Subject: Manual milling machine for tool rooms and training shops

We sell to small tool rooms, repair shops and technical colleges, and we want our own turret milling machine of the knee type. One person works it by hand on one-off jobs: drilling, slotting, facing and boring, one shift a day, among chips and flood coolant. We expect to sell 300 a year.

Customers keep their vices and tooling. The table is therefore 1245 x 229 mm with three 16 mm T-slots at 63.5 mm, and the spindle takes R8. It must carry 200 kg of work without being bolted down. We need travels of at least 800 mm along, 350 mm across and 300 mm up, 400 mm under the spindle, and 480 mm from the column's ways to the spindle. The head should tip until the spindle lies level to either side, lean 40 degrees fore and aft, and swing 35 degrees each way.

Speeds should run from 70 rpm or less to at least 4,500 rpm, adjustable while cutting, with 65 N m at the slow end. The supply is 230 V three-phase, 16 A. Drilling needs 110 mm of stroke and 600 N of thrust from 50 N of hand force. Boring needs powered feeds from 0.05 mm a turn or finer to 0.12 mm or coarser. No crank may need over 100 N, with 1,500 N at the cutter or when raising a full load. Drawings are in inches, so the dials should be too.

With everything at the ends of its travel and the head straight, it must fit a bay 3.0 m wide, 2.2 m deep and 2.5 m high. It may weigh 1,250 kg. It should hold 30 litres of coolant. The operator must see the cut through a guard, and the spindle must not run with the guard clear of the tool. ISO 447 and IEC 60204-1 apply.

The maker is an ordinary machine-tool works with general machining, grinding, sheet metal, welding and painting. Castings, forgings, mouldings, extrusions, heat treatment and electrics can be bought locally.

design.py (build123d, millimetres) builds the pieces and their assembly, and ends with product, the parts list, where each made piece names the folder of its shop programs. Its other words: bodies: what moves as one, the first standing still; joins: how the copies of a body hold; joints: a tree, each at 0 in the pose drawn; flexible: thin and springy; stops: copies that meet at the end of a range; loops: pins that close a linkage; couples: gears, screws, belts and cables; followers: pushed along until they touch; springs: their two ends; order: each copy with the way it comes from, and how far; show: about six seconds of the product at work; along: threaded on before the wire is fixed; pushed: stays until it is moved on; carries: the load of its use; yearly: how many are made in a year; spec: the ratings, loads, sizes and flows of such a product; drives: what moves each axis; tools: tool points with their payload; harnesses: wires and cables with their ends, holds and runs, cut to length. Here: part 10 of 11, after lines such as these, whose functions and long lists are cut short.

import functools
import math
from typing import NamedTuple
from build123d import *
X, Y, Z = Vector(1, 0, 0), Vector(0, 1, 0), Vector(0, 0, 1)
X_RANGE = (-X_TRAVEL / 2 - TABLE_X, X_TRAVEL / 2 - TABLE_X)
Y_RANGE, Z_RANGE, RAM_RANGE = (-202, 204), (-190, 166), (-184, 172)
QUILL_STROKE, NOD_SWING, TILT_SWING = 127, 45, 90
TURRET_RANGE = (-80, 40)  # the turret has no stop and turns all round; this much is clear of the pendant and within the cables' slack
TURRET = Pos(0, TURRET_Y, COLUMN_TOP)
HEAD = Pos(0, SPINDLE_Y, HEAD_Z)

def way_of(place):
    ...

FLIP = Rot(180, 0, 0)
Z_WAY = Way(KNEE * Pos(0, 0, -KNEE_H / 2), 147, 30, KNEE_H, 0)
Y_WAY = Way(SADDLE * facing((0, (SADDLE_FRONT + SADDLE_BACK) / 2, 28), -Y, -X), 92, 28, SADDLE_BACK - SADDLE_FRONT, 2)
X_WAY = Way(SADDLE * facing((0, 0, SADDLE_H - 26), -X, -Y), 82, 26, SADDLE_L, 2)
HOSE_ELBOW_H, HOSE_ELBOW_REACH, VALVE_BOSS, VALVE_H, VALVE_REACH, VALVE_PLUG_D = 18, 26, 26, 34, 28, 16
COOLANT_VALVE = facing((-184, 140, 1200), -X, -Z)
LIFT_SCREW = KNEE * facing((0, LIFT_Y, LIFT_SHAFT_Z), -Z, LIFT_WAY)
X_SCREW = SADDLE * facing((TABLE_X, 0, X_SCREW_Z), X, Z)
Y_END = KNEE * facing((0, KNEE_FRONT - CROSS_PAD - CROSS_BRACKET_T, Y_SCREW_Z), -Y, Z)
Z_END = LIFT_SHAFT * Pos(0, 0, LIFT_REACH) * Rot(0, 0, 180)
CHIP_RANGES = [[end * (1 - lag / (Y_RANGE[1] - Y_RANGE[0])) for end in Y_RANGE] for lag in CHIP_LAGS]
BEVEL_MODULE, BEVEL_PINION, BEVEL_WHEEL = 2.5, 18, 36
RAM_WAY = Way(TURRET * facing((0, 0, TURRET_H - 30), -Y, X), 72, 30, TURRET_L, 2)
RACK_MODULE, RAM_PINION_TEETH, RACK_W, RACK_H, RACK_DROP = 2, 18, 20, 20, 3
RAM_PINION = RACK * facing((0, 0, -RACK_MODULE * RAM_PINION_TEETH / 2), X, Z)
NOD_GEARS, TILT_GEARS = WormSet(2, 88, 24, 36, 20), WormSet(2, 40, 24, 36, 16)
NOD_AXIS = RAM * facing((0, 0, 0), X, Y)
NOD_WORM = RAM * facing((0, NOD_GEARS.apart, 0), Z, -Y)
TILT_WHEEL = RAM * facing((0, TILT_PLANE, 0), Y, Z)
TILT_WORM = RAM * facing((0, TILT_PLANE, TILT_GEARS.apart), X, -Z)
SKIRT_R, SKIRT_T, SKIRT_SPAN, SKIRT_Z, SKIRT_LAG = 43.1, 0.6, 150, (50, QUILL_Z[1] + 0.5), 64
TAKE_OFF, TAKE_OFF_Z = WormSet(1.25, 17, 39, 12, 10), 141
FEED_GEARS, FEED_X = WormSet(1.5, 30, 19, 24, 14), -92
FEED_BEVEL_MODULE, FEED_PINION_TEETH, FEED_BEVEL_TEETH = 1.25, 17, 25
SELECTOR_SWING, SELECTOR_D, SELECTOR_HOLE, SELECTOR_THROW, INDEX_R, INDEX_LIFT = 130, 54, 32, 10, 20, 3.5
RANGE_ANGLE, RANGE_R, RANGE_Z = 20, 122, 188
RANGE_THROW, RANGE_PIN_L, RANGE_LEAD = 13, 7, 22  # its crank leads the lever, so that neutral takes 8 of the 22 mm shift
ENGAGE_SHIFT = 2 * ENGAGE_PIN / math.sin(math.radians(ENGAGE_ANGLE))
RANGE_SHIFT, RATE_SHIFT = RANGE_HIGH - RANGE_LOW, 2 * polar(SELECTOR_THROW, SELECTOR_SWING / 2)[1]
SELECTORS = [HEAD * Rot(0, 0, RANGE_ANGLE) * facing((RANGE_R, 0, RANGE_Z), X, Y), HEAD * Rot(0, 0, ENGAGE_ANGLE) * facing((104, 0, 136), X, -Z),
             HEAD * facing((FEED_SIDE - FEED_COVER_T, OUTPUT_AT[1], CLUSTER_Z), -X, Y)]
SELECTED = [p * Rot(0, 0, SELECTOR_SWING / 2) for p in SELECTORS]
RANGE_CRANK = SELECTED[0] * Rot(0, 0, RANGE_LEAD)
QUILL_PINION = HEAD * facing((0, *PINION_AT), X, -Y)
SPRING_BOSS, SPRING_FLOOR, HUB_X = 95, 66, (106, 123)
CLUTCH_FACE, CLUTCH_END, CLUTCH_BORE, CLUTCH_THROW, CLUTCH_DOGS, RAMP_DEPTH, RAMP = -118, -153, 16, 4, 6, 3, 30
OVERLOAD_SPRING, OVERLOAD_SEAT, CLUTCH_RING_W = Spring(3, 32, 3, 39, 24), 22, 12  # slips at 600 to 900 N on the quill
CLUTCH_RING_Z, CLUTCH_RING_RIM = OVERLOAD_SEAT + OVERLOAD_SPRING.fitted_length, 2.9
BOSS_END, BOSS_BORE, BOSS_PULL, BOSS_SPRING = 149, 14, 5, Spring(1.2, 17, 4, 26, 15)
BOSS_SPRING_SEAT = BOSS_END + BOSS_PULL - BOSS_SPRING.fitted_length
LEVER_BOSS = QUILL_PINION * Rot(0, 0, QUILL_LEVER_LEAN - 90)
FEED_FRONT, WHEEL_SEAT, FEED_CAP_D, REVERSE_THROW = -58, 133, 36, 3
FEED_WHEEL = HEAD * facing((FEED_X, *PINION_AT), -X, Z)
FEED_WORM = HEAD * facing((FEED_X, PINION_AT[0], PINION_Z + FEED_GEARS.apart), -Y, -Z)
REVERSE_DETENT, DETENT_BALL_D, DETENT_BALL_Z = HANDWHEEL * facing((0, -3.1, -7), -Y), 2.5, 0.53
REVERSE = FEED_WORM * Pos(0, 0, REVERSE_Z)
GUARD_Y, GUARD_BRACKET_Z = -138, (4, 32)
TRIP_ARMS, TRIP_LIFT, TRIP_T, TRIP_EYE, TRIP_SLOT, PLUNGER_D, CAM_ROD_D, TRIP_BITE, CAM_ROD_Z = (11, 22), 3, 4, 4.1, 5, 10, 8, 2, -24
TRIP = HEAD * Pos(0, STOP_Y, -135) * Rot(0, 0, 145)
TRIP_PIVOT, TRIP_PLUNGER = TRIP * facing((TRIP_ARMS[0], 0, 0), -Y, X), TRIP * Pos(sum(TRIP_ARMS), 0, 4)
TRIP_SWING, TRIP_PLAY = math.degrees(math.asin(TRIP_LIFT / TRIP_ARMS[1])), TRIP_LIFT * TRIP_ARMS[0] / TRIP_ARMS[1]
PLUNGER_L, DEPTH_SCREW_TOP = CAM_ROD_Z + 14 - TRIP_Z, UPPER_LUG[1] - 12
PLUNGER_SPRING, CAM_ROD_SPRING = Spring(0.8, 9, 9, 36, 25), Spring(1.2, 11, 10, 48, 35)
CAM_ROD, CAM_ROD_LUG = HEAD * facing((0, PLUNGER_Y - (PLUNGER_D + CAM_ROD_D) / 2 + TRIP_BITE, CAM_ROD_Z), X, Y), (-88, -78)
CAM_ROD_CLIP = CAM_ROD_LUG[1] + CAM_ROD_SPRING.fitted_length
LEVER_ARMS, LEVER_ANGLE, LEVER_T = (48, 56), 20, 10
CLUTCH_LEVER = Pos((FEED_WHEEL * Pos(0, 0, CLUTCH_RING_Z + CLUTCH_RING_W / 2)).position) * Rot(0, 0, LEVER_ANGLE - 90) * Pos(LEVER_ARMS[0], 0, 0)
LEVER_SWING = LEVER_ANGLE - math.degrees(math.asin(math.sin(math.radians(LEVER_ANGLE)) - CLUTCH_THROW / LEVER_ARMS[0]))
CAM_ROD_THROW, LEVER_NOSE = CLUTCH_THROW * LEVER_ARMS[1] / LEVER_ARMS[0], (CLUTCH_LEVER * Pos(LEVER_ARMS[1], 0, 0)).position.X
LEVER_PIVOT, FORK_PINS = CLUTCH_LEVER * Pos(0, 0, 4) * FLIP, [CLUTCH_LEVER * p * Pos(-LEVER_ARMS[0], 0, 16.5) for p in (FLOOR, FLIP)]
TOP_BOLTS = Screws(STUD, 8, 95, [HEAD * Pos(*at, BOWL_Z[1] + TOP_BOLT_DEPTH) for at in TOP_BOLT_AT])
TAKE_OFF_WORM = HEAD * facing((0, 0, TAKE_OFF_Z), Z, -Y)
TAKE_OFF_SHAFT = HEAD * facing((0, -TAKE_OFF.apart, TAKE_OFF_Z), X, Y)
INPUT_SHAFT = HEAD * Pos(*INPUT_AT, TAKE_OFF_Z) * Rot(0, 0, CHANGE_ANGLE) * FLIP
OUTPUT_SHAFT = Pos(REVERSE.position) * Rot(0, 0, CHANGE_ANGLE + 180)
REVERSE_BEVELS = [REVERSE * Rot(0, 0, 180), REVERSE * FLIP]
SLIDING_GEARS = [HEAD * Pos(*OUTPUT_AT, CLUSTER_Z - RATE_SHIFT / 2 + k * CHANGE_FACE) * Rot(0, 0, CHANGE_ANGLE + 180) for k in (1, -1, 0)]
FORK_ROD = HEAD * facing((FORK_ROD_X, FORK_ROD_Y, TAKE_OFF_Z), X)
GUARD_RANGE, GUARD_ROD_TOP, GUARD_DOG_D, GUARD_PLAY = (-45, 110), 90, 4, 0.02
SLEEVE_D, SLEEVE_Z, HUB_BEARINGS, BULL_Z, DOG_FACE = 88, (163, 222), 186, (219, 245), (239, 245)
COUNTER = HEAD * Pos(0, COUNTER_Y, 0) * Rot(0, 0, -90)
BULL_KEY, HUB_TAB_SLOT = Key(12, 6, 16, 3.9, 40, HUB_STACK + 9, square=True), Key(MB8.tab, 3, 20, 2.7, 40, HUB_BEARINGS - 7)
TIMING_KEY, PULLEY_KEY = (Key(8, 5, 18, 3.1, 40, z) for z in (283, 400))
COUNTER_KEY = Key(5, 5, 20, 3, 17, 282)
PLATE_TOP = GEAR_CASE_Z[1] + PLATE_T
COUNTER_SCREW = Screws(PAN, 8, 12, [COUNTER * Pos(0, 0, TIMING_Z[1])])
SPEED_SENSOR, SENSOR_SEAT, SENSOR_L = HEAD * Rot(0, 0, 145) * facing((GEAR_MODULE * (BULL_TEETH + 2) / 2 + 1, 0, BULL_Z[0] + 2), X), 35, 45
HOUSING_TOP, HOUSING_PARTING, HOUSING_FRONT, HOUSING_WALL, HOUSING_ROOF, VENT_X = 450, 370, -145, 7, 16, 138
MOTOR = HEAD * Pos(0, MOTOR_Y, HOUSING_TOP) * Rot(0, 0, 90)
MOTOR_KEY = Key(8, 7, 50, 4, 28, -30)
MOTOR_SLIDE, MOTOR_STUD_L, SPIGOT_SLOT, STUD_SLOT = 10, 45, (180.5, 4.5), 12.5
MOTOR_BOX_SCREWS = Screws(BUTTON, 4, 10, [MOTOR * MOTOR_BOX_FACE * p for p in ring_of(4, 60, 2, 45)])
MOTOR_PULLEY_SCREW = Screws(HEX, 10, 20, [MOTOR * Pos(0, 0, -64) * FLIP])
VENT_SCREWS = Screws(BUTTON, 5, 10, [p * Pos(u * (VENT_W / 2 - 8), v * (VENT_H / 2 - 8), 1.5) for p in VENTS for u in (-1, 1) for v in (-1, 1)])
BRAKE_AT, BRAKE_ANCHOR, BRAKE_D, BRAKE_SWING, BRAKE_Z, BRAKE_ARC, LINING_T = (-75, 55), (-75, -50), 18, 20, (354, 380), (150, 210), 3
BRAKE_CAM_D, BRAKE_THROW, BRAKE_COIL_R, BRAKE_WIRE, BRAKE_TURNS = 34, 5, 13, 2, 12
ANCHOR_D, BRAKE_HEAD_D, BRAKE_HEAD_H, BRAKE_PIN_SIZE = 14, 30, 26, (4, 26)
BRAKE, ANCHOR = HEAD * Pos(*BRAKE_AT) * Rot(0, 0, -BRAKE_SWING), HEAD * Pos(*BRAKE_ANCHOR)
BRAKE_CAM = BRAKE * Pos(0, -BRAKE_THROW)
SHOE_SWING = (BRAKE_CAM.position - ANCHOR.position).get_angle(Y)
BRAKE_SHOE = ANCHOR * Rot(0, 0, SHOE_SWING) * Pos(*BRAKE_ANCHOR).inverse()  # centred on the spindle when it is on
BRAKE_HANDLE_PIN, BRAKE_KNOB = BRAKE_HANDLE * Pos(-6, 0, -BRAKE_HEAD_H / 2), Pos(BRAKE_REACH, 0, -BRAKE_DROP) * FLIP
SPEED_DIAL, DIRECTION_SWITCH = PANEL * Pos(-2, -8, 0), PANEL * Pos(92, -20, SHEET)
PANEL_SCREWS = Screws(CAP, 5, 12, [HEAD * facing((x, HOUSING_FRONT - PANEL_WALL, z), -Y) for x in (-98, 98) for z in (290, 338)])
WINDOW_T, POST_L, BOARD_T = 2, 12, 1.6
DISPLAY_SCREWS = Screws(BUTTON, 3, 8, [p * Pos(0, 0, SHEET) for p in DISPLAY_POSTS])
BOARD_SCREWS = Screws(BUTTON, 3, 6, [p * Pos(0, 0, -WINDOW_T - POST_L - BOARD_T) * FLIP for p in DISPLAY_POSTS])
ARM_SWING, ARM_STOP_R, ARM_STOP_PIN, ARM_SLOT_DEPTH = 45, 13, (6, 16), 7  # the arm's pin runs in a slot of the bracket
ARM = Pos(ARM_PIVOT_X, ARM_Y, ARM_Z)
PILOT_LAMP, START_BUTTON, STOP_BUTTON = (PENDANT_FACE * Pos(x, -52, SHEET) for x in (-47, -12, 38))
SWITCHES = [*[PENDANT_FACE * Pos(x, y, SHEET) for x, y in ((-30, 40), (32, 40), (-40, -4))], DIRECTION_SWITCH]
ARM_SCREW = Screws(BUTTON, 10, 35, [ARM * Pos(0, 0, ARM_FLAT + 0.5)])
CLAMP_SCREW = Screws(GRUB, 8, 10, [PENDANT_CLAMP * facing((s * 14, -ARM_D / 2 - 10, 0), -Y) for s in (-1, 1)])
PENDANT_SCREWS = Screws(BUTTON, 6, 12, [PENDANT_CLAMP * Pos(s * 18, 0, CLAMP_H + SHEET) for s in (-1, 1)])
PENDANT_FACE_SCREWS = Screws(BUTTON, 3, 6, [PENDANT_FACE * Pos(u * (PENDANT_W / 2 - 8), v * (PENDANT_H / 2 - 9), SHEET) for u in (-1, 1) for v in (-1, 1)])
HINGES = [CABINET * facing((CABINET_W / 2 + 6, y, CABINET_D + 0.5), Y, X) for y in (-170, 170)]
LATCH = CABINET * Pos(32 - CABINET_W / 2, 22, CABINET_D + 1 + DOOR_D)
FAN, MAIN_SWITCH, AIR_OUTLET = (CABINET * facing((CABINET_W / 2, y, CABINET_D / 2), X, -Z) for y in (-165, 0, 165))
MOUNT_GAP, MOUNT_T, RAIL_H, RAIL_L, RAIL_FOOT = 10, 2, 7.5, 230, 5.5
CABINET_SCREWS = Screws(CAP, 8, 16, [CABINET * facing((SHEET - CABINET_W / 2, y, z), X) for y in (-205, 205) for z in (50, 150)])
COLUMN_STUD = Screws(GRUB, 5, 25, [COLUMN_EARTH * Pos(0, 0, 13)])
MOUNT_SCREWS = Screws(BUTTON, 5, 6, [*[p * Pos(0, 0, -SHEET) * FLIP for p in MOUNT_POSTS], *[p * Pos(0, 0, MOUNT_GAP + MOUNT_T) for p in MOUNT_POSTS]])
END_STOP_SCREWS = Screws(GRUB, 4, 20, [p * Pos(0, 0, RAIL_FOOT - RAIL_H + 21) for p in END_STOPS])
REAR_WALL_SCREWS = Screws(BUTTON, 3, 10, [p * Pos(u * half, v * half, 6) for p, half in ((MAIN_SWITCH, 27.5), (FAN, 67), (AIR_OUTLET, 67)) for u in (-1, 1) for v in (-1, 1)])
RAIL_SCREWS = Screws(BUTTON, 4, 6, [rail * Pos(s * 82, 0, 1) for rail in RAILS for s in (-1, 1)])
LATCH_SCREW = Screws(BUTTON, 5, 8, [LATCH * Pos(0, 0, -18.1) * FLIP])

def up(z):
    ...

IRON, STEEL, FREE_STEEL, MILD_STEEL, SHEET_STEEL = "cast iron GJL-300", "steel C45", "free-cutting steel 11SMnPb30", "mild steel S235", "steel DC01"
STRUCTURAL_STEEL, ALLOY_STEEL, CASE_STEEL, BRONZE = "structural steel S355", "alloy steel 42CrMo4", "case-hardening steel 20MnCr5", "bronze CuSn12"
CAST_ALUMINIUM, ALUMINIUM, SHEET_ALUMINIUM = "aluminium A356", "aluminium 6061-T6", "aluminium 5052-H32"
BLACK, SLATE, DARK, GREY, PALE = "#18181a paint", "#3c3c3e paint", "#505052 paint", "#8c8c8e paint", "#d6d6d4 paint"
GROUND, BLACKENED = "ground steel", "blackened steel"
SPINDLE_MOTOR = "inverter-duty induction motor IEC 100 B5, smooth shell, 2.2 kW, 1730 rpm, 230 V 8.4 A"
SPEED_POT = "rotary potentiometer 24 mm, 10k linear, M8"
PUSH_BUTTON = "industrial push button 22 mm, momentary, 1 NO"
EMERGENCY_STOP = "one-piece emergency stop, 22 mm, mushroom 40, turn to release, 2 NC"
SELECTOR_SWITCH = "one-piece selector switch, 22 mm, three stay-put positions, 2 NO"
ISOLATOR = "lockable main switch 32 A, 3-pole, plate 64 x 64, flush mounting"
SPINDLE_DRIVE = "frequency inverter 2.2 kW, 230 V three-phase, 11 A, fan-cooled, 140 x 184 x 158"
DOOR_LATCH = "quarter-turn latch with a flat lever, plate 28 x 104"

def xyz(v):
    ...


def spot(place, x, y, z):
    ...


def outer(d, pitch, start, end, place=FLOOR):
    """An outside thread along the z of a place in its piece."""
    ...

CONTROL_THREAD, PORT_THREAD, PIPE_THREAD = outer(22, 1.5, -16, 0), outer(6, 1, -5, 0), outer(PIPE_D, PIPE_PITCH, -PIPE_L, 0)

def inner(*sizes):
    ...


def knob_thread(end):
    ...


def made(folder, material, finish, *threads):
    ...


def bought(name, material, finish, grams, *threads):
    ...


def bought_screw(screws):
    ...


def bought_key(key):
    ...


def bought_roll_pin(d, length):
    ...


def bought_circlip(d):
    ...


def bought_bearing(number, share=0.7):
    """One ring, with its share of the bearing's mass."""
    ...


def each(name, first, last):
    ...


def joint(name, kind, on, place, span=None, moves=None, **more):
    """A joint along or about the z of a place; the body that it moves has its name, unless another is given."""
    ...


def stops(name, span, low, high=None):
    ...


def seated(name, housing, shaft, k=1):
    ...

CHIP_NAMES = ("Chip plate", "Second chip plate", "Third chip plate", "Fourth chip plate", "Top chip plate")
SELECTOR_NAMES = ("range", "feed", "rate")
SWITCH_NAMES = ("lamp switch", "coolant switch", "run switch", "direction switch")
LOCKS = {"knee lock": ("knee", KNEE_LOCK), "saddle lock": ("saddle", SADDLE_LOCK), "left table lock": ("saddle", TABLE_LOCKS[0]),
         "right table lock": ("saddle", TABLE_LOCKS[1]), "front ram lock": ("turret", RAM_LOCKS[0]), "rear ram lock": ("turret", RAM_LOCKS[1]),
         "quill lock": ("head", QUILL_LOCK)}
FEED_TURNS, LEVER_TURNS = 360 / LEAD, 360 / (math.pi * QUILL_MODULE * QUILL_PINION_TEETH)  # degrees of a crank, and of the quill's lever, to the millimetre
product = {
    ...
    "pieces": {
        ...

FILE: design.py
        "Gear housing": made("gear_housing", CAST_ALUMINIUM, GREY, inner(12, 1, 19, SENSOR_SEAT, HEAD.inverse() * SPEED_SENSOR)),
        "Speed sensor": bought("Hall gear-tooth sensor M12 x 45, NPN, to 20 kHz, 24 V, with lead", "stainless steel 303", "stainless steel", 25, outer(12, 1, 0, SENSOR_L - 2)),
        "Speed sensor nut": bought("thin nut M12 x 1", "stainless steel 303", "stainless steel", 4, inner(12, 1, 0, 4)),
        "Top bolt": bought_screw(TOP_BOLTS),
        "Top nut": {"bought": "ISO4032 M8", "finish": BLACKENED},
        "Housing dowel": {"bought": "ISO2338 6x20"},
        "Gear sleeve": made("gear_sleeve", STEEL, "steel"),
        "Hub bearing outer ring": bought_bearing(6008),
        "Hub bearing inner ring": bought_bearing(6008),
        "Sleeve clip": {**bought("bore circlip DIN 472 68 x 2.5", "spring steel", BLACKENED, 20), "flexible": True},
        "Hub retainer": made("hub_retainer", MILD_STEEL, BLACKENED),
        "Spline hub": made("spline_hub", ALLOY_STEEL, "steel", outer(40, 1.5, HUB_BEARINGS - 12, HUB_BEARINGS)),
        "Bull gear": made("bull_gear", CASE_STEEL, "steel"),
        "Hub tab washer": bought("tab washer DIN 5406 MB8", MILD_STEEL, "steel", 10),
        "Hub nut": bought("lock nut KM8 M40 x 1.5", STEEL, "steel", 85, inner(40, 1.5, 0, 9)),
        "Bull key": bought_key(BULL_KEY),
        "Hub key": bought_key(TIMING_KEY),
        "Countershaft": made("countershaft", CASE_STEEL, "steel"),
        "Lower counter bearing outer ring": bought_bearing(6202),
        "Lower counter bearing inner ring": bought_bearing(6202),
        "Upper counter bearing outer ring": bought_bearing(6203),
        "Upper counter bearing inner ring": bought_bearing(6203),
        "Counter pulley": made("counter_pulley", ALUMINIUM, "aluminium"),
        "Counter key": bought_key(COUNTER_KEY),
        "Counter screw": bought_screw(COUNTER_SCREW),
        "Pulley hub": made("pulley_hub", ALLOY_STEEL, "steel"),
        "Timing pulley": made("timing_pulley", STEEL, "steel"),
        "Timing belt": bought("timing belt HTD 470-5M-25", "rubber CR", "black rubber", 40),
        "Housing plate": made("housing_plate", CAST_ALUMINIUM, GREY),
        "Belt housing": made("belt_housing", CAST_ALUMINIUM, DARK),
        "Spindle pulley": made("spindle_pulley", "cast iron", "cast iron"),
        "Top bearing outer ring": bought_bearing(6007),
        "Top bearing inner ring": bought_bearing(6007),
        "Top cap": made("top_cap", ALUMINIUM, DARK),
        "Vent cover": made("vent_cover", SHEET_STEEL, DARK),
        "Vent screw": bought_screw(VENT_SCREWS),
        "Motor": bought(SPINDLE_MOTOR, "aluminium", DARK, 24000, *[inner(4, 0.7, -14, -2, p) for p in MOTOR_BOX_SCREWS.within(MOTOR)]),
        "Motor box lid": bought(SPINDLE_MOTOR, "aluminium", DARK, 50),
        "M4 button screw": bought_screw(MOTOR_BOX_SCREWS),
        "Motor cowl": bought(SPINDLE_MOTOR, MILD_STEEL, DARK, 1100),
        "Motor shaft": bought(SPINDLE_MOTOR, STEEL, "steel", 720, inner(10, 1.5, -60, -38)),
        "Motor stud": bought("cup head square neck bolt DIN 603 M12 x 45, 8.8", STEEL, BLACKENED, 62, outer(12, 1.75, MOTOR_STUD_L - 30, MOTOR_STUD_L)),
        "Motor nut": {"bought": "ISO4032 M12", "finish": BLACKENED},
        "Motor key": bought_key(MOTOR_KEY),
        "Motor pulley": made("motor_pulley", ALUMINIUM, "aluminium"),
        "Pulley washer": bought("large washer 10.5 x 40 x 3", MILD_STEEL, "zinc steel", 27),
        "Motor pulley screw": bought_screw(MOTOR_PULLEY_SCREW),
        "Drive belt": bought("ribbed belt 12 PJ 864", "rubber EPDM", "black rubber", 85),
        "Brake shaft": made("brake_shaft", STEEL, BLACKENED),
        "Brake handle": made("brake_handle", STEEL, BLACKENED, knob_thread(BRAKE_KNOB)),
        "Brake cam": made("brake_cam", STEEL, "steel"),
        "Brake anchor": made("brake_anchor", STEEL, BLACKENED),
        "Brake shoe": made("brake_shoe", ALUMINIUM, "aluminium"),
        "Brake pin": bought_roll_pin(*BRAKE_PIN_SIZE),
        "Brake lining": bought("moulded friction lining 26 x 3, 54 long", "phenolic", "brown plastic", 7),
        "Brake clip": bought_circlip(ANCHOR_D),
        "Brake shaft clip": bought_circlip(BRAKE_D),
        "Brake spring": {**bought("torsion spring 2 x 22, 12 turns, axial legs, wound up 90 deg", "spring steel", "steel", 21), "flexible": True},
        "Brake stop": {"bought": "ISO2338 6x30"},
        "Panel housing": made("panel_housing", CAST_ALUMINIUM, DARK),
        "Panel screw": bought_screw(PANEL_SCREWS),
        "Panel face": made("panel_face", SHEET_ALUMINIUM, BLACK),
        "Display window": made("display_window", "acrylic", "#6a1418 plastic"),
        "Display post": bought("hexagon standoff M3 x 12", "brass C360", "brass", 2, inner(3, 0.5, 0, POST_L)),
        "Display screw": bought_screw(DISPLAY_SCREWS),
        "Display board": made("display_board", "FR4", "black plastic"),
        "Board screw": bought_screw(BOARD_SCREWS),
        "Potentiometer": bought(SPEED_POT, MILD_STEEL, "zinc steel", 16, outer(8, 0.75, 0, 8)),
        "Potentiometer shaft": bought(SPEED_POT, "aluminium", "aluminium", 1.7),
        "Potentiometer nut": bought("panel nut M8 x 0.75", MILD_STEEL, "zinc steel", 0.8, inner(8, 0.75, 0, 2)),
        "Speed knob": bought("control knob 24, skirt 30, for a 6 mm shaft", "ABS", "black plastic", 8),
        "Arm bracket": made("arm_bracket", MILD_STEEL, BLACK),
        "Pendant arm": made("pendant_arm", MILD_STEEL, BLACK),
        "Arm screw": bought_screw(ARM_SCREW),
        "Arm washer": {"bought": "DIN137 M10", "finish": BLACKENED},
        "Arm stop": bought_roll_pin(*ARM_STOP_PIN),
        "Pendant clamp": made("pendant_clamp", ALUMINIUM, BLACK),
        "Clamp screw": bought_screw(CLAMP_SCREW),
        "Pendant case": made("pendant_case", SHEET_STEEL, BLACK),
        "Pendant side": made("pendant_side", SHEET_STEEL, BLACK),
        "Clinch nut": {"bought": "CLINCH M3", "finish": "zinc steel"},
        "Pendant screw": bought_screw(PENDANT_SCREWS),
        "Pendant face": made("pendant_face", SHEET_ALUMINIUM, BLACK),
        "Pendant face screw": bought_screw(PENDANT_FACE_SCREWS),
        "Pilot lamp": bought("pilot lamp 22 mm, white LED, 24 V 0.5 W", "PC", "white plastic", 20, CONTROL_THREAD),
        "Start button": bought(PUSH_BUTTON, "PA6", "chrome", 30, CONTROL_THREAD),
        "Start cap": bought(PUSH_BUTTON, "PC", "#2f9e63 plastic", 4),
        "Stop button": bought(EMERGENCY_STOP, "PA6", "#e8c53a plastic", 40, CONTROL_THREAD),
        "Stop head": bought(EMERGENCY_STOP, "PA6", "#d8322c plastic", 14),
        "Stop collar": bought("emergency stop legend disc, 54 mm", "PVC", "#e8c53a plastic", 2.5),
        "Switch": bought(SELECTOR_SWITCH, "PA6", "chrome", 40, CONTROL_THREAD),
        "Switch handle": bought(SELECTOR_SWITCH, "PA6", "black plastic", 7),
        "Ring nut": bought("ring nut M22 x 1.5", "PA6", "grey plastic", 1.5, inner(22, 1.5, 0, 5)),
        "Gland": {"bought": "GLAND M16", "finish": "black plastic"},
        "Lead gland": {"bought": "GLAND M12", "finish": "black plastic"},
        "Gland nut": bought("gland lock nut M16 x 1.5", "PA6", "black plastic", 1.3, inner(16, 1.5, 0, 5)),
        "Cabinet": made("cabinet", SHEET_STEEL, SLATE),
        "Cabinet front": made("cabinet_front", SHEET_STEEL, SLATE),
        "Cabinet rear": made("cabinet_rear", SHEET_STEEL, SLATE),
        "Cabinet screw": bought_screw(CABINET_SCREWS),
        "Cabinet door": made("cabinet_door", SHEET_STEEL, SLATE),
        "Door seal": bought("self-adhesive EPDM foam seal 10 x 16", "foam", "black rubber", 30),
        "Column earth stud": bought_screw(COLUMN_STUD),
        "Door earth stud": bought("weld stud M5 x 12", MILD_STEEL, "copper", 2, outer(5, 0.8, 0, 12)),
        "Earth nut": {"bought": "ISO4032 M5", "finish": "zinc steel"},
        "Tie mount": bought("self-adhesive cable tie mount 19 x 19", "PA6", "white plastic", 0.8),
        "Door switch": bought("coded magnetic safety switch 88 x 14 x 13, 1 NO, 24 V 1 A, range 7, with lead", "PA6", "#d8322c plastic", 20),
        "Door magnet": bought("coded actuator 88 x 14 x 31 for a magnetic safety switch", "PA6", "#d8322c plastic", 45),
        "Interlock stud": bought("weld stud M5 x 12", MILD_STEEL, "copper", 2, outer(5, 0.8, 0, 12)),
        "Interlock nut": {"bought": "ISO4032 M5", "finish": "zinc steel"},
        "Filter fan": bought("cabinet filter fan, cut-out 124, 55 m3/h, 24 V 5 W", "ABS V0", "dark grey plastic", 400),
        "Outlet filter": bought("cabinet outlet filter, cut-out 124", "ABS V0", "dark grey plastic", 176),
        "Hinge pin half": bought("weld-on hinge 60 x 10", MILD_STEEL, BLACK, 24),
        "Hinge socket half": bought("weld-on hinge 60 x 10", MILD_STEEL, BLACK, 19),
        "Latch": bought(DOOR_LATCH, "zinc", "chrome", 90, outer(22, 1.5, -15, 0)),
        "Latch handle": bought(DOOR_LATCH, "zinc", "chrome", 70, inner(5, 0.8, -18, -9)),
        "Latch cam": bought("cam 27 for a quarter-turn latch, square 7", MILD_STEEL, "zinc steel", 14),
        "Latch screw": bought_screw(LATCH_SCREW),
        "Mount post": bought("hexagon standoff M5 x 10", MILD_STEEL, "zinc steel", 2.8, inner(5, 0.8, 0, MOUNT_GAP)),
        "Mounting plate": made("mounting_plate", "galvanised steel DX51D", "zinc steel"),
        "Mount screw": bought_screw(MOUNT_SCREWS),
        "Inverter": bought(SPINDLE_DRIVE, "PC-ABS V0", "dark grey plastic", 1000),
        "Inverter sink": bought(SPINDLE_DRIVE, "aluminium", "aluminium", 1250),
        "Brake resistor": bought("aluminium-housed braking resistor 70 ohm, 158 x 40 x 20, with a normally closed thermostat 150 C and leads", "aluminium", "aluminium", 240),
        "Rail": bought("DIN rail 35 x 7.5, 230 long", MILD_STEEL, "zinc steel", 80),
        "Rail screw": bought_screw(RAIL_SCREWS),
        "Breaker": bought("circuit breaker 3-pole C16 400 V", "PA6 V0", "white plastic", 340),
        "Control breaker": bought("circuit breaker 2-pole C2 400 V", "PA6 V0", "white plastic", 230),
        "Contactor": bought("contactor 3-pole 25 A with 1 NC mirror contact, coil 24 V DC", "PA6 V0", "grey plastic", 254),
        "Pump relay": bought("installation contactor 2 NO 20 A, coil 24 V DC", "PA6 V0", "white plastic", 130),
        "Power supply": bought("rail power supply 24 V 2.5 A 60 W", "PC V0", "grey plastic", 330),
        "Terminal": bought("rail terminal 2.5 mm2 24 A", "PA6 V0", "grey plastic", 8),
        "Earth terminal": bought("rail earth terminal 2.5 mm2", "PA6 V0", "#7fb43a plastic", 10),
        "Safety relay": bought("safety relay 24 V for emergency stop and guard, monitored start, one instant and one 3 s off-delay output", "PA6 V0", "#e8c53a plastic", 300),
        "End stop": bought("screw-down end stop for a 35 mm rail", "PA6", "grey plastic", 8, inner(4, 0.7, RAIL_FOOT + 0.2, 30)),
        "End stop screw": bought_screw(END_STOP_SCREWS),
        "Main switch": bought(ISOLATOR, "PA6", "#e8c53a plastic", 190),
        "Rear wall screw": bought_screw(REAR_WALL_SCREWS),
        "Main switch handle": bought(ISOLATOR, "PA6", "#d8322c plastic", 8),
    },
    # Gibs, dials, stop nuts, dogs, thumb screw, pendant clamp, lamp and nozzle are set by hand and left; each is listed with what carries it
    "bodies": {
        "frame": ["Column-1"],
        "knee": ["Knee-1", "Knee gib-1", *each("Gib screw", 1, 2), "Knee plunger-1", "Knee wedge-1", "Elevating bearing outer ring-1", "Bearing retainer-1",
            *each("Retainer screw", 1, 3), "Pinion bearing outer ring-1", "Oil pump-1", *each("Oil pump screw", 1, 2), "Cross bracket-1",
            *each("Cross bracket screw", 1, 4), *each("Feed bearing outer ring", 3, 5), *each("Bearing cap", 3, 4), *each("Bearing cap screw", 7, 12),
            "Knee lug screw-1", *each("Knee wiper", 1, 2), *each("Wiper screw", 9, 12), "Oil junction-1", *each("Junction screw", 1, 2), "Oil union-1",
            *each("Metering unit", 1, 4), *each("Oil elbow", 4, 5), "Cross outer spacer-1"],
        "knee lock": ["Knee lock screw-1", "Knee lock handle-1"],
        "elevating screw": ["Elevating bearing inner ring-1", "Elevating screw-1", "Bevel key-1", "Bevel wheel-1", "Bevel tab washer-1", "Bevel nut-1"],
        "knee crank": ["Bevel pinion-1", "Bevel pin-1", "Elevating shaft-1", "Pinion bearing inner ring-1", "Crank clutch-1", "Knee crank-1",
            "Knee crank washer-1", "Knee crank screw-1", "Feed bearing inner ring-4", "Dial holder-4", "Dial-4", "Dial nut-4", "Crank key-4", "Crank grip-4"],
        **{name.lower(): [f"{name}-1"] for name in CHIP_NAMES},
        "cross screw": ["Cross screw-1", "Feed bearing inner ring-3", "Feed bearing inner ring-5", "Dial holder-3", "Dial-3", "Dial nut-3", "Crank key-3",
            "Ball crank-3", "Crank nut-3", "Crank grip-3", "Cross inner spacer-1"],
        "saddle": ["Saddle-1", "Saddle gib-1", *each("Gib screw", 3, 4), "Table gib-1", *each("Gib screw", 5, 6), *each("Wiper", 1, 2),
            *each("Wiper screw", 1, 8), "Nut bracket-1", "Table nut-1", "Cross nut-1", *each("Feed nut screw", 1, 4), *each("M8 cap screw", 1, 4),
            "Table stop-1", *each("M6 cap screw", 5, 6), *each("Oil elbow", 1, 3), *each("Oil plug", 1, 3), *each("Oil wick", 1, 2),
            *each("Lock plunger", 1, 2), "Lock plunger-5"],
        "saddle lock": ["Saddle lock screw-1", "Lock handle-5"],
        "table": ["Table-1", *each("Table bracket", 1, 2), *each("Table bracket screw", 1, 8), *each("Stop dog", 1, 2), *each("Dog nut", 1, 2),
            *each("Dog screw", 1, 2), *each("Feed bearing outer ring", 1, 2), *each("Bearing cap", 1, 2), *each("Bearing cap screw", 1, 6),
            *each("Drain plug", 1, 2), "Seat shim-1"],
        "table screw": ["Table screw-1", *each("Feed bearing inner ring", 1, 2), *each("Dial holder", 1, 2), *each("Dial", 1, 2), *each("Dial nut", 1, 2),
            *each("Crank key", 1, 2), *each("Ball crank", 1, 2), *each("Crank nut", 1, 2), *each("Crank grip", 1, 2), "Dial shim-1"],
        "turret": ["Turret-1", "Spider-1", *each("Turret bolt", 1, 4), *each("Washer", 1, 4), "Turret scale-1", "Ram gib-1",
            *each("Gib screw", 7, 8), "Ram stop screw-1", "Ram pinion screw-1", "Ram pinion nut-1", *each("Scale screw", 1, 2), *each("Lock plunger", 3, 4)],
        "ram pinion": ["Ram pinion-1"],
        "left table lock": ["Lock screw-1", "Lock handle-1"],
        "right table lock": ["Lock screw-2", "Lock handle-2"],
        "front ram lock": ["Lock screw-3", "Lock handle-3"],
        "rear ram lock": ["Lock screw-4", "Lock handle-4"],
        "quill lock": ["Short handle-1", "Quill lock screw-1"],
        "handwheel": ["Short handle-2", "Feed worm-1", "Thrust bearing inner ring-1", "Handwheel-1", "Reverse detent-1", "Feed worm clip-1", "Handwheel detent-1", "Detent ball-2"],
        "ram": ["Ram-1", "Ram rack-1", *each("M6 cap screw", 7, 8), *each("Cable clip", 1, 6), *each("Clip screw", 1, 6), "Pivot pin-1",
            *each("Nod bolt", 1, 3), *each("Washer", 5, 7), "Nod scale-1", *each("Scale screw", 3, 4), "Worm bush-1"],
        "adapter": ["Adapter-1", "Nod sector-1", *each("Sector screw", 1, 2), "Tilt scale-1", *each("Scale screw", 5, 6), "Worm bush-2",
                    "Slot plug-1", "Zero plate-2", *each("Scale screw", 11, 12)],
        "nod worm": ["Setting worm-1"],
        "tilt worm": ["Setting worm-2"],
        "head": ["Quill housing-1", "Tilt wheel-1", *each("M8 cap screw", 5, 7), *each("T-bolt", 1, 4), *each("Washer", 8, 11),
            *each("Head nut", 1, 4), *each("Oiler", 1, 4), "Trip pin-1", "Lever pivot-1", "Plunger spring-1", "Cam rod spring-1", "Take-off bush-1", "Depth scale-1", *each("Scale screw", 7, 8),
            "Front lock sleeve-1", "Rear lock sleeve-1", "Clock spring-1", "Spring cup-1", *each("Spring cup screw", 1, 2), "Clutch cover-1",
            *each("Feed cover screw", 1, 2), "Feed carrier-1", *each("Long M6 cap screw", 1, 3), "Output bearing outer ring-1", "Feed cap-1",
            "Feed cover-1", *each("Feed cover screw", 3, 6), *each("Selector plate", 1, 3), *each("Selector screw", 1, 6), "Guard bracket-1",
            *each("Guard bracket screw", 1, 2), "Guard thumb screw-1", "Lamp neck-1", "Lamp head-1", "Lamp lens-1", "Gear housing-1",
            *each("Top bolt", 1, 3), *each("Top nut", 1, 3), "Hub bearing outer ring-3", "Lower counter bearing outer ring-1",
            "Upper counter bearing outer ring-1", "Timing belt-1", "Housing plate-1", *each("Long M6 cap screw", 4, 7), "Belt housing-1",
            *each("M8 cap screw", 8, 11), "Top bearing outer ring-1", "Top cap-1", *each("M6 cap screw", 9, 11), *each("Vent cover", 1, 2),
            *each("Vent screw", 1, 8), "Motor-1", "Motor box lid-1", *each("M4 button screw", 1, 4), "Motor cowl-1", *each("Motor stud", 1, 4),
            *each("Washer", 12, 15), *each("Motor nut", 1, 4), "Drive belt-1", "Brake spring-1", "Brake stop-1", "Panel housing-1",
            *each("Panel screw", 1, 4), "Panel face-1", *each("M4 button screw", 5, 8), "Display window-1", *each("Display post", 1, 4),
            *each("Display screw", 1, 4), "Display board-1", *each("Board screw", 1, 4), "Potentiometer-1", "Potentiometer nut-1", "Switch-4",
            "Ring nut-7", "Gland-8", "Gland nut-8", "Guard sensor-1", "Sensor nut-1", "Speed sensor-1", "Speed sensor nut-1",
            "Gland-9", *each("Lead gland", 1, 3), "Cable clip-7", *each("Lead clip", 1, 3), *each("Clip screw", 7, 10),
            *each("Tilt dowel", 1, 3), *each("Housing dowel", 1, 6), "Oil pipe-1", "Worm wick-1", "Grease nipple-2", "Worm bearing outer ring-1", *each("Worm bearing screw", 1, 2),
            "Hub retainer-1", *each("Button screw", 3, 6), "Brake anchor-1", "Brake clip-1", "Thrust bearing outer ring-1", "Zero plate-3", *each("Scale screw", 13, 14)],
        "quill": ["Quill-1", "Nose cap-1", "Stop block-1", "Stop block screw-1", *each("Nose bearing outer ring", 1, 2), "Outer spacer-1",
            "Tail bearing outer ring-1", "Skirt pin-1", "Quill felt-1", "Locking screw-3", "Lifter pin-1"],
        "quill skirt": ["Quill skirt-1"],
        "depth screw": ["Depth screw-1", "Depth screw clip-1", "Stop nut-1", "Stop lock nut-1"],
        "trip lever": ["Trip lever-1"],
        "trip plunger": ["Trip plunger-1", "Lifter pin-2"],
        "cam rod": ["Cam rod-1", "Cam rod clip-1"],
        "clutch lever": ["Clutch lever-1", *each("Fork pin", 1, 2)],
        "spindle": ["Spindle-1", *each("Nose bearing inner ring", 1, 2), "Inner spacer-1", "Bearing nut-1", "Tail bearing inner ring-1", "Collet pin-1",
            "Collet-1", "Drawbar-1", "Drawbar head-1", "Drawbar pin-1", "Locking screw-1"],
        "pulley hub": ["Bearing nut-2", "Hub bearing inner ring-3", *each("Hub key", 1, 2), "Pulley hub-1", "Timing pulley-1", "Spindle pulley-1",
            "Top bearing inner ring-1", "Locking screw-2"],
        "quill lever": ["Quill pinion-1", "Lever hub-1", "Hub pin-1", "Boss spring-1", "Clutch key-1", *each("Clutch screw", 1, 2)],
        "lever boss": ["Lever boss-1", "Drive pin-1", "Quill lever-1", "Ball knob-1"],
        "feed wheel": ["Feed wheel-1"],
        "feed clutch": ["Feed clutch-1", "Overload spring-1", "Clutch clip-1"],
        "clutch ring": ["Clutch ring-1"],
        "detent ball": ["Detent ball-1"],
        "take-off worm": ["Take-off worm-1", "Take-off clip-1", "Worm bearing inner ring-1"],
        "take-off wheel": ["Take-off wheel-1"],
        "take-off shaft": ["Take-off shaft-1", "Feed pinion-1", "Feed pinion pin-1"],
        "engage fork": ["Engage fork-1", "Fork rod-1"],
        "output shaft": ["Feed pinion-2", "Feed pinion pin-2", "Output shaft-1", "Output bearing inner ring-1"],
        "input shaft": ["Input shaft-1", "Small change gear-1", "Middle change gear-1", "Large change gear-1", *each("Gear spacer", 1, 2)],
        "sliding gears": ["Small change gear-2", "Middle change gear-2", "Large change gear-2"],
        "rate fork": ["Rate fork-1"],
        "front bevel": ["Reverse bevel-1"],
        "rear bevel": ["Reverse bevel-2"],
        "feed reverse": ["Reverse clutch-1", "Reverse pin-1", "Reverse rod-1"],
        "range crank": ["Range shaft-1", "Selector lever-1", "Selector pin-1", "Index plunger-1"],
        "feed crank": ["Engage shaft-1", "Selector lever-2", "Selector pin-2", "Index plunger-2"],
        "rate crank": ["Rate shaft-1", "Selector lever-3", "Selector pin-3", "Index plunger-3"],
        "range knob": ["Index knob-1"],
        "feed knob": ["Index knob-2"],
        "rate knob": ["Index knob-3"],
        "guard": ["Guard rod-1", "Guard band-1", "Shield-1", *each("Shield screw", 1, 5), *each("Button screw", 1, 2)],
        "gear sleeve": ["Gear sleeve-1", *each("Hub bearing outer ring", 1, 2), "Sleeve clip-1"],
        "spline hub": [*each("Hub bearing inner ring", 1, 2), "Spline hub-1", "Bull gear-1", "Hub tab washer-1", "Hub nut-1", "Bull key-1"],
        "countershaft": ["Countershaft-1", "Lower counter bearing inner ring-1", "Upper counter bearing inner ring-1", "Counter pulley-1", "Counter key-1",
            "Counter screw-1"],
        "motor": ["Motor shaft-1", "Motor key-1", "Motor pulley-1", "Pulley washer-1", "Motor pulley screw-1"],
        "brake": ["Brake shaft-1", "Brake handle-1", "Ball knob-2", "Brake cam-1", *each("Brake pin", 1, 2), "Brake shaft clip-1"],
        "brake shoe": ["Brake shoe-1", "Brake lining-1"],
        "speed dial": ["Potentiometer shaft-1", "Speed knob-1"],
        "pendant": ["Pendant arm-1", "Arm stop-1", "Pendant clamp-1", *each("Clamp screw", 1, 2), "Pendant case-1", *each("Pendant screw", 1, 2), "Pendant face-1",
            *each("Pendant face screw", 1, 4), "Pilot lamp-1", "Start button-1", "Stop button-1", "Stop collar-1", *each("Switch", 1, 3),
            *each("Ring nut", 1, 6), "Gland-1", "Gland nut-1", *each("Pendant side", 1, 2), *each("Clinch nut", 1, 4)],
        "start": ["Start cap-1"],
        "emergency stop": ["Stop head-1"],
        "lamp switch": ["Switch handle-1"],
        "coolant switch": ["Switch handle-2"],
        "run switch": ["Switch handle-3"],
        "direction switch": ["Switch handle-4"],
        "door": ["Ring nut-8", "Cabinet door-1", *each("Hinge socket half", 1, 2), "Latch-1", "Door seal-1", "Door earth stud-1", *each("Earth nut", 3, 4), "Tie mount-6",
            "Door magnet-1", *each("Interlock stud", 3, 4), *each("Interlock nut", 3, 4)],
        "latch": ["Latch handle-1", "Latch cam-1", "Latch screw-1"],
        "main switch": ["Main switch handle-1"],
        "coolant valve": ["Valve plug-1"],
    },
    "joins": [
        *seated("Elevating bearing", "Knee-1", "Elevating screw-1"), *seated("Pinion bearing", "Knee-1", "Elevating shaft-1"),
        *seated("Feed bearing", "Table bracket-1", "Table screw-1", 1), *seated("Feed bearing", "Table bracket-2", "Table screw-1", 2),
        *seated("Feed bearing", "Cross bracket-1", "Cross screw-1", 3), *seated("Feed bearing", "Knee-1", "Elevating shaft-1", 4),
        *seated("Feed bearing", "Cross bracket-1", "Cross screw-1", 5),
        *seated("Nose bearing", "Quill-1", "Spindle-1", 1), *seated("Nose bearing", "Quill-1", "Spindle-1", 2), *seated("Tail bearing", "Quill-1", "Spindle-1"),
        *seated("Hub bearing", "Gear sleeve-1", "Spline hub-1", 1), *seated("Hub bearing", "Gear sleeve-1", "Spline hub-1", 2),
        *seated("Hub bearing", "Housing plate-1", "Pulley hub-1", 3), *seated("Top bearing", "Top cap-1", "Pulley hub-1"),
        *seated("Lower counter bearing", "Gear housing-1", "Countershaft-1"), *seated("Upper counter bearing", "Housing plate-1", "Countershaft-1"),
        *[[f"Crank grip-{k}", f"Ball crank-{k}", "press"] for k in (1, 2, 3)], ["Crank grip-4", "Knee crank-1", "press"],
        *[[f"Lock handle-{k}", f"Lock screw-{k}", "press"] for k in (1, 2, 3, 4)], ["Lock handle-5", "Saddle lock screw-1", "press"],
        ["Knee lock handle-1", "Knee lock screw-1", "press"], ["Short handle-1", "Quill lock screw-1", "press"],
        ["Short handle-2", "Handwheel-1", "press"], ["Quill lever-1", "Lever boss-1", "press"], ["Drive pin-1", "Lever boss-1", "press"],
        ["Bevel pin-1", "Bevel pinion-1", "press"], ["Bevel pin-1", "Elevating shaft-1", "press"],
        ["Hub pin-1", "Lever hub-1", "press"], ["Hub pin-1", "Quill pinion-1", "press"],
        ["Reverse pin-1", "Reverse clutch-1", "press"], ["Reverse pin-1", "Reverse rod-1", "press"], ["Fork rod-1", "Engage fork-1", "press"],
        *[[f"Feed pinion pin-{k}", other, "press"] for k, shaft in enumerate(("Take-off shaft-1", "Output shaft-1"), 1) for other in (shaft, f"Feed pinion-{k}")],
        *seated("Output bearing", "Quill housing-1", "Output shaft-1"), *seated("Worm bearing", "Feed carrier-1", "Take-off worm-1"),
        ["Thrust bearing outer ring-1", "Quill housing-1", "press"], ["Bull gear-1", "Spline hub-1", "press"], ["Lifter pin-2", "Trip plunger-1", "press"], ["Lifter pin-1", "Stop block-1", "press"],
        ["Oil wick-1", "Table nut-1", "press"], ["Oil wick-2", "Cross nut-1", "press"], ["Worm wick-1", "Oil pipe-1", "press"], ["Brake anchor-1", "Housing plate-1", "press"],
        *[[f"Housing dowel-{k}", piece, "press"] for k, piece in enumerate(["Quill housing-1"] * 2 + ["Gear housing-1"] * 2 + ["Housing plate-1"] * 2, 1)],
        *[[name, "Quill housing-1", "press"] for name in (*each("Oiler", 1, 4), *each("Tilt dowel", 1, 3), "Trip pin-1")],
        *[[f"Fork pin-{k}", "Clutch lever-1", "press"] for k in (1, 2)],
        ["Drawbar head-1", "Drawbar-1", "press"], ["Drawbar pin-1", "Drawbar-1", "press"], ["Drawbar pin-1", "Drawbar head-1", "press"],
        ["Skirt pin-1", "Quill-1", "press"], ["Quill felt-1", "Quill-1", "press"], ["Take-off bush-1", "Feed carrier-1", "press"],

        *[[*pair, "glue"] for pair in (  # thread locker, on what turns or shakes
            ("Motor pulley screw-1", "Motor shaft-1"), *[(f"Locking screw-{k}", f"Bearing nut-{k}") for k in (1, 2)], ("Collet pin-1", "Spindle-1"),
            ("Locking screw-3", "Quill-1"), ("Counter screw-1", "Countershaft-1"), *[(name, "Quill pinion-1") for name in each("Clutch screw", 1, 2)], ("Arm screw-1", "Arm bracket-1"),
            *[(name, "Gear housing-1") for name in each("Top bolt", 1, 3)],
            ("Reverse detent-1", "Feed worm-1"), ("Handwheel detent-1", "Handwheel-1"), *[(name, "Housing plate-1") for name in each("Button screw", 3, 6)])],
        *[[f"Brake pin-{k}", other, "press"] for k, piece in enumerate(("Brake cam-1", "Brake handle-1"), 1) for other in (piece, "Brake shaft-1")],
        ["Brake stop-1", "Belt housing-1", "press"], ["Brake lining-1", "Brake shoe-1", "glue"],
        *[[f"Selector pin-{k}", other, "press"] for k, shaft in enumerate(("Range shaft-1", "Engage shaft-1", "Rate shaft-1"), 1) for other in (shaft, f"Selector lever-{k}")],
        ["Arm stop-1", "Pendant arm-1", "press"], ["Core plug-1", "Column-1", "press"],
        ["Pivot pin-1", "Ram-1", "press"], ["Speed knob-1", "Potentiometer shaft-1", "press"],
        # TIG fillets on the hinges and boxes
        *[[f"Hinge pin half-{k}", "Cabinet rear-1", "weld"] for k in (1, 2)], *[[f"Hinge socket half-{k}", "Cabinet door-1", "weld"] for k in (1, 2)],
        *[[f"Pendant side-{k}", "Pendant case-1", "weld"] for k in (1, 2)], ["Cabinet front-1", "Cabinet-1", "weld"], ["Cabinet rear-1", "Cabinet-1", "weld"],
        *[[name, "Hatch-1", "weld"] for name in each("Return socket", 1, 2)], ["Door earth stud-1", "Cabinet door-1", "weld"], ["Door seal-1", "Cabinet door-1", "glue"],
        *[[f"Interlock stud-{k}", wall, "weld"] for k, wall in enumerate(["Cabinet front-1"] * 2 + ["Cabinet door-1"] * 2, 1)],
        *[[f"Tie mount-{k}", wall, "glue"] for k, wall in enumerate(["Cabinet front-1"] * 4 + ["Cabinet-1", "Cabinet door-1"], 1)],
        *[[f"Clinch nut-{k}", f"Pendant side-{(k + 1) // 2}" if k <= 4 else "Cabinet rear-1", "press"] for k in range(1, 17)],
        *[[f"Oil plug-{k}", piece, "glue"] for k, piece in enumerate(("Saddle-1", "Nut bracket-1", "Nut bracket-1"), 1)],  # thread sealant
    ],
    "joints": [
        # the table's three axes and their screws
        joint("z axis", "slide", "frame", Z_WAY.frame, Z_RANGE, "knee"),
        joint("y axis", "slide", "knee", Y_WAY.frame * FLIP, Y_RANGE, "saddle"),
        joint("x axis", "slide", "saddle", X_WAY.frame * FLIP, X_RANGE, "table"),
        joint("elevating screw", "hinge", "knee", LIFT_SCREW * FLIP),
        joint("knee crank", "hinge", "knee", Z_END),
        joint("cross screw", "hinge", "knee", Y_END * FLIP, [FEED_TURNS * v for v in Y_RANGE]),
        joint("table screw", "hinge", "table", X_SCREW),
        *[joint(name.lower(), "slide", "knee", Y_WAY.frame * FLIP, span) for name, span in zip(CHIP_NAMES, CHIP_RANGES)],
        # setting the head
        joint("turret", "hinge", "frame", TURRET, TURRET_RANGE, holds_by=["Spider-1", "Column-1"]),
        joint("ram", "slide", "turret", RAM_WAY.frame * FLIP, RAM_RANGE),
        joint("ram pinion", "hinge", "turret", RAM_PINION),
        joint("nod", "hinge", "ram", NOD_AXIS, (-NOD_SWING, NOD_SWING), "adapter", holds_by=["Adapter-1", "Ram-1"]),
        joint("nod worm", "hinge", "ram", NOD_WORM),
        joint("tilt", "hinge", "adapter", TILT_WHEEL, (-TILT_SWING, TILT_SWING), "head", holds_by=["Quill housing-1", "Adapter-1"]),
        joint("tilt worm", "hinge", "adapter", TILT_WORM),
        # quill and its feeds
        joint("quill", "slide", "head", HEAD * FLIP, (0, QUILL_STROKE), holds_by=["Front lock sleeve-1", "Quill-1"]),
        joint("quill lever", "hinge", "head", QUILL_PINION, (0, LEVER_TURNS * QUILL_STROKE)),
        joint("lever boss", "slide", "quill lever", LEVER_BOSS * up(HUB_X[1]), (0, BOSS_PULL)),
        joint("handwheel", "hinge", "head", FEED_WORM),
        joint("feed wheel", "hinge", "head", FEED_WHEEL),
        joint("clutch lever", "hinge", "head", LEVER_PIVOT, (0, LEVER_SWING), holds_by=["Trip plunger-1", "Cam rod-1"]),
        joint("cam rod", "slide", "head", CAM_ROD * Pos(0, 0, CAM_ROD_LUG[1]), (-CAM_ROD_THROW, 0)),
        joint("clutch ring", "slide", "head", FEED_WHEEL * up(CLUTCH_RING_Z) * FLIP, (0, CLUTCH_THROW)),
        joint("feed clutch", "slide", "quill lever", FEED_WHEEL * FLIP, (0, CLUTCH_THROW)),
        joint("trip lever", "hinge", "head", TRIP_PIVOT, (-TRIP_SWING, 0), after={"quill lever": 360 / CLUTCH_DOGS, "clutch lever": LEVER_SWING}),
        joint("trip plunger", "slide", "head", TRIP_PLUNGER, (-TRIP_LIFT, 0)),
        joint("depth screw", "slide", "head", TRIP, (0, TRIP_PLAY)),
        joint("quill skirt", "slide", "head", HEAD * FLIP, (0, QUILL_STROKE - SKIRT_LAG), holds_by=["Quill skirt-1", "Quill housing-1"]),
        joint("take-off worm", "hinge", "head", TAKE_OFF_WORM),
        joint("take-off shaft", "hinge", "head", TAKE_OFF_SHAFT),
        joint("take-off wheel", "slide", "take-off shaft", TAKE_OFF_SHAFT, (ENGAGE_SHIFT, 0)),
        joint("engage fork", "slide", "head", FORK_ROD, (ENGAGE_SHIFT, 0)),
        joint("input shaft", "hinge", "head", INPUT_SHAFT),
        joint("output shaft", "hinge", "head", OUTPUT_SHAFT),
        joint("sliding gears", "slide", "output shaft", SLIDING_GEARS[2], (0, RATE_SHIFT)),
        joint("rate fork", "slide", "head", SLIDING_GEARS[2], (0, RATE_SHIFT)),
        joint("front bevel", "hinge", "head", REVERSE_BEVELS[0]),
        joint("rear bevel", "hinge", "head", REVERSE_BEVELS[1]),
        joint("feed reverse", "slide", "handwheel", REVERSE, (-REVERSE_THROW, REVERSE_THROW), holds_by=["Reverse detent-1", "Reverse rod-1"]),
        joint("detent ball", "slide", "handwheel", REVERSE_DETENT, (-0.05, 0.8)),
        # spindle drive
        joint("brake", "hinge", "head", BRAKE * Pos(0, 0, BRAKE_Z[1]), (0, BRAKE_SWING)),
        joint("brake shoe", "hinge", "head", ANCHOR * Pos(0, 0, BRAKE_Z[1]), (-SHOE_SWING, 0)),
        joint("spindle", "hinge", "quill", HEAD),
        joint("gear sleeve", "slide", "head", HEAD * Pos(0, 0, RANGE_Z), (-RANGE_SHIFT, 0)),
        joint("spline hub", "hinge", "gear sleeve", HEAD * Pos(0, 0, HUB_BEARINGS)),
        joint("pulley hub", "hinge", "head", HEAD * Pos(0, 0, PLATE_TOP)),
        joint("countershaft", "hinge", "head", COUNTER * Pos(0, 0, PLATE_TOP)),
        joint("motor", "hinge", "head", MOTOR),
        *[joint(f"{name} crank", "hinge", "head", p, (-SELECTOR_SWING, 0), after={f"{name} knob": INDEX_LIFT}, holds_by=[f"Index knob-{k}", f"Selector plate-{k}"])
          for k, (name, p) in enumerate(zip(SELECTOR_NAMES, SELECTED), 1)],
        *[joint(f"{name} knob", "slide", f"{name} crank", p * Pos(INDEX_R, 0, 0), (0, INDEX_LIFT)) for name, p in zip(SELECTOR_NAMES, SELECTED)],
        # locks, guard, door and controls
        *[joint(name, "screw", on, place, (0, 45), pitch=1.5) for name, (on, place) in LOCKS.items()],  # the turn that frees a lock; it can be screwed right out
        joint("guard", "slide", "head", HEAD * Pos(0, GUARD_Y), GUARD_RANGE, holds_by=["Guard thumb screw-1", "Guard rod-1"]),
        joint("door", "hinge", "frame", HINGES[0], (0, 120), after={"latch": 90}, lifts_off=True),  # no stop ends its swing
        joint("latch", "hinge", "door", LATCH, (0, 90)),
        joint("main switch", "hinge", "frame", MAIN_SWITCH, (-90, 0)),
        joint("coolant valve", "hinge", "frame", COOLANT_VALVE * up(VALVE_H), (0, 90)),
        joint("pendant", "hinge", "frame", ARM, (-ARM_SWING, ARM_SWING), holds_by=["Arm washer-1", "Pendant arm-1"]),
        joint("start", "slide", "pendant", START_BUTTON * FLIP, (0, 4)),
        joint("emergency stop", "slide", "pendant", STOP_BUTTON * FLIP, (0, 5)),
        joint("speed dial", "hinge", "head", SPEED_DIAL, (-150, 150)),
        *[joint(name, "hinge", on, p, (-45, 45)) for name, on, p in zip(SWITCH_NAMES, ("pendant", "pendant", "pendant", "head"), SWITCHES)],
    ],
    "stops": [
        *stops("z axis", Z_RANGE, ("Bearing retainer-1", "Elevating nut-1"), ("Knee lug screw-1", "Knee stop screw-1")),
        *stops("y axis", Y_RANGE, ("Nut bracket-1", "Knee-1")),
        *stops("x axis", X_RANGE, ("Table bracket-1", "Saddle-1"), ("Table bracket-2", "Saddle-1")),
        *[stop for name, span in zip(CHIP_NAMES, CHIP_RANGES) for stop in stops(name.lower(), span, (f"{name}-1", "Knee-1"))],
        *stops("ram", RAM_RANGE, ("Ram-1", "Ram stop screw-1")),
        *stops("nod", (-NOD_SWING, NOD_SWING), ("Adapter-1", "Nod bolt-1")),
        *stops("quill", (0, QUILL_STROKE), ("Stop block-1", "Quill housing-1"), ("Stop block-1", "Stop nut-1")),
        *stops("lever boss", (0, BOSS_PULL), ("Lever boss-1", "Lever hub-1"), ("Lever boss-1", "Clutch screw-2")),
        *stops("feed clutch", (0, CLUTCH_THROW), ("Feed clutch-1", "Clutch screw-1"), ("Feed clutch-1", "Feed wheel-1")),
        *stops("feed reverse", (-REVERSE_THROW, REVERSE_THROW), ("Reverse pin-1", "Feed worm-1")),
        *stops("clutch lever", (0,), ("Cam rod-1", "Quill housing-1")),
        *stops("depth screw", (0, TRIP_PLAY), ("Depth screw clip-1", "Quill housing-1"), ("Depth screw-1", "Quill housing-1")),
        *stops("brake", (0, BRAKE_SWING), ("Brake handle-1", "Brake stop-1"), ("Brake lining-1", "Spindle pulley-1")),
        *stops("pendant", (-ARM_SWING, ARM_SWING), ("Arm stop-1", "Arm bracket-1")),
        *stops("guard", GUARD_RANGE, ("Guard rod-1", "Guard thumb screw-1")),
    ],
    "springs": [
        {"copy": "Cam rod spring-1", "from": ["head", spot(CAM_ROD, 0, 0, CAM_ROD_LUG[1])], "to": ["cam rod", spot(CAM_ROD, 0, 0, CAM_ROD_CLIP)]},
        {"copy": "Plunger spring-1", "from": ["head", spot(TRIP_PLUNGER, 0, 0, PLUNGER_L + PLUNGER_SPRING.fitted_length)], "to": ["trip plunger", spot(TRIP_PLUNGER, 0, 0, PLUNGER_L)]},
        {"copy": "Clock spring-1", "from": ["head", spot(QUILL_PINION, 30, 0, SPRING_FLOOR + 10)], "to": ["quill lever", spot(QUILL_PINION, 9.5, 0, SPRING_FLOOR + 10)]},
        {"copy": "Boss spring-1", "from": ["quill lever", spot(LEVER_BOSS, 0, 0, BOSS_END + BOSS_PULL)], "to": ["lever boss", spot(LEVER_BOSS, 0, 0, BOSS_SPRING_SEAT)]},
        {"copy": "Brake spring-1", "from": ["head", spot(BRAKE, 0, -BRAKE_COIL_R, HOUSING_TOP - HOUSING_ROOF + 7)], "to": ["brake", spot(BRAKE, 0, -BRAKE_COIL_R, BRAKE_Z[1] - 6)]},
    ],
    "loops": [{"between": ["gear sleeve", "range crank"], "type": "slot", "at": spot(RANGE_CRANK, RANGE_THROW, 0, 41 - RANGE_R),
               "axis": xyz(way_of(SELECTORS[0])), "along": xyz(Plane(SELECTORS[0]).x_dir)},
              {"between": ["brake shoe", "brake"], "type": "slot", "at": spot(BRAKE_CAM, 0, 0, sum(BRAKE_Z) / 2), "axis": xyz(Z), "along": xyz(Plane(BRAKE_SHOE).y_dir)},
              {"between": ["cam rod", "clutch lever"], "type": "slot", "at": spot(CLUTCH_LEVER, LEVER_ARMS[1], 0, -8), "axis": xyz(Z), "along": xyz(Y)},
              {"between": ["clutch ring", "clutch lever"], "type": "slot", "at": spot(FORK_PINS[0], 0, 0, 2), "axis": xyz(Z), "along": xyz(Y)},
              {"between": ["feed clutch", "clutch ring"], "at": spot(FEED_WHEEL, 0, 0, CLUTCH_RING_Z + CLUTCH_RING_W / 2), "axis": xyz(X)}],
    "couples": [
        {"follows": "table screw", "drive": "x axis", "ratio": FEED_TURNS, "between": ["Table screw-1", "Table nut-1"]},
        {"follows": "y axis", "drive": "cross screw", "ratio": 1 / FEED_TURNS, "between": ["Cross nut-1", "Cross screw-1"], "left": True},
        {"follows": "elevating screw", "drive": "z axis", "ratio": -FEED_TURNS, "left": True, "between": ["Elevating screw-1", "Elevating nut-1"]},
        {"follows": "knee crank", "drive": "elevating screw", "ratio": BEVEL_WHEEL / BEVEL_PINION, "between": ["Bevel pinion-1", "Bevel wheel-1"]},
        {"follows": "ram pinion", "drive": "ram", "ratio": -360 / (math.pi * RACK_MODULE * RAM_PINION_TEETH), "between": ["Ram pinion-1", "Ram rack-1"]},
        {"follows": "nod worm", "drive": "nod", "ratio": -NOD_GEARS.teeth, "between": ["Setting worm-1", "Nod sector-1"]},
        {"follows": "tilt worm", "drive": "tilt", "ratio": -TILT_GEARS.teeth, "between": ["Setting worm-2", "Tilt wheel-1"]},
        {"follows": "quill", "drive": "quill lever", "ratio": 1 / LEVER_TURNS, "between": ["Quill-1", "Quill pinion-1"]},
        {"follows": "feed wheel", "drive": "handwheel", "ratio": 1 / FEED_GEARS.teeth, "between": ["Feed wheel-1", "Feed worm-1"]},
        {"follows": "take-off worm", "drive": "spindle", "ratio": 1, "between": ["Take-off worm-1", "Spindle-1"]},
        {"follows": "take-off shaft", "drive": "take-off worm", "ratio": -1 / TAKE_OFF.teeth, "between": ["Take-off wheel-1", "Take-off worm-1"]},
        {"follows": "input shaft", "drive": "take-off shaft", "ratio": -FEED_PINION_TEETH / FEED_BEVEL_TEETH, "between": ["Input shaft-1", "Feed pinion-1"]},
        {"follows": "output shaft", "drive": "input shaft", "ratio": 1, "between": ["Middle change gear-2", "Middle change gear-1"]},
        *[{"follows": name, "drive": "output shaft", "ratio": -FEED_PINION_TEETH / FEED_BEVEL_TEETH, "between": [f"Reverse bevel-{k}", "Feed pinion-2"]}
          for k, name in enumerate(("front bevel", "rear bevel"), 1)],
        {"follows": "spline hub", "drive": "spindle", "ratio": 1, "between": ["Spline hub-1", "Spindle-1"]},
        {"follows": "pulley hub", "drive": "spline hub", "ratio": 1, "between": ["Pulley hub-1", "Spline hub-1"]},
        {"follows": "motor", "drive": "pulley hub", "between": ["Motor pulley-1", "Spindle pulley-1"], "belt": "Drive belt-1"},
        {"follows": "countershaft", "drive": "pulley hub", "between": ["Counter pulley-1", "Timing pulley-1"], "belt": "Timing belt-1"},
    ],
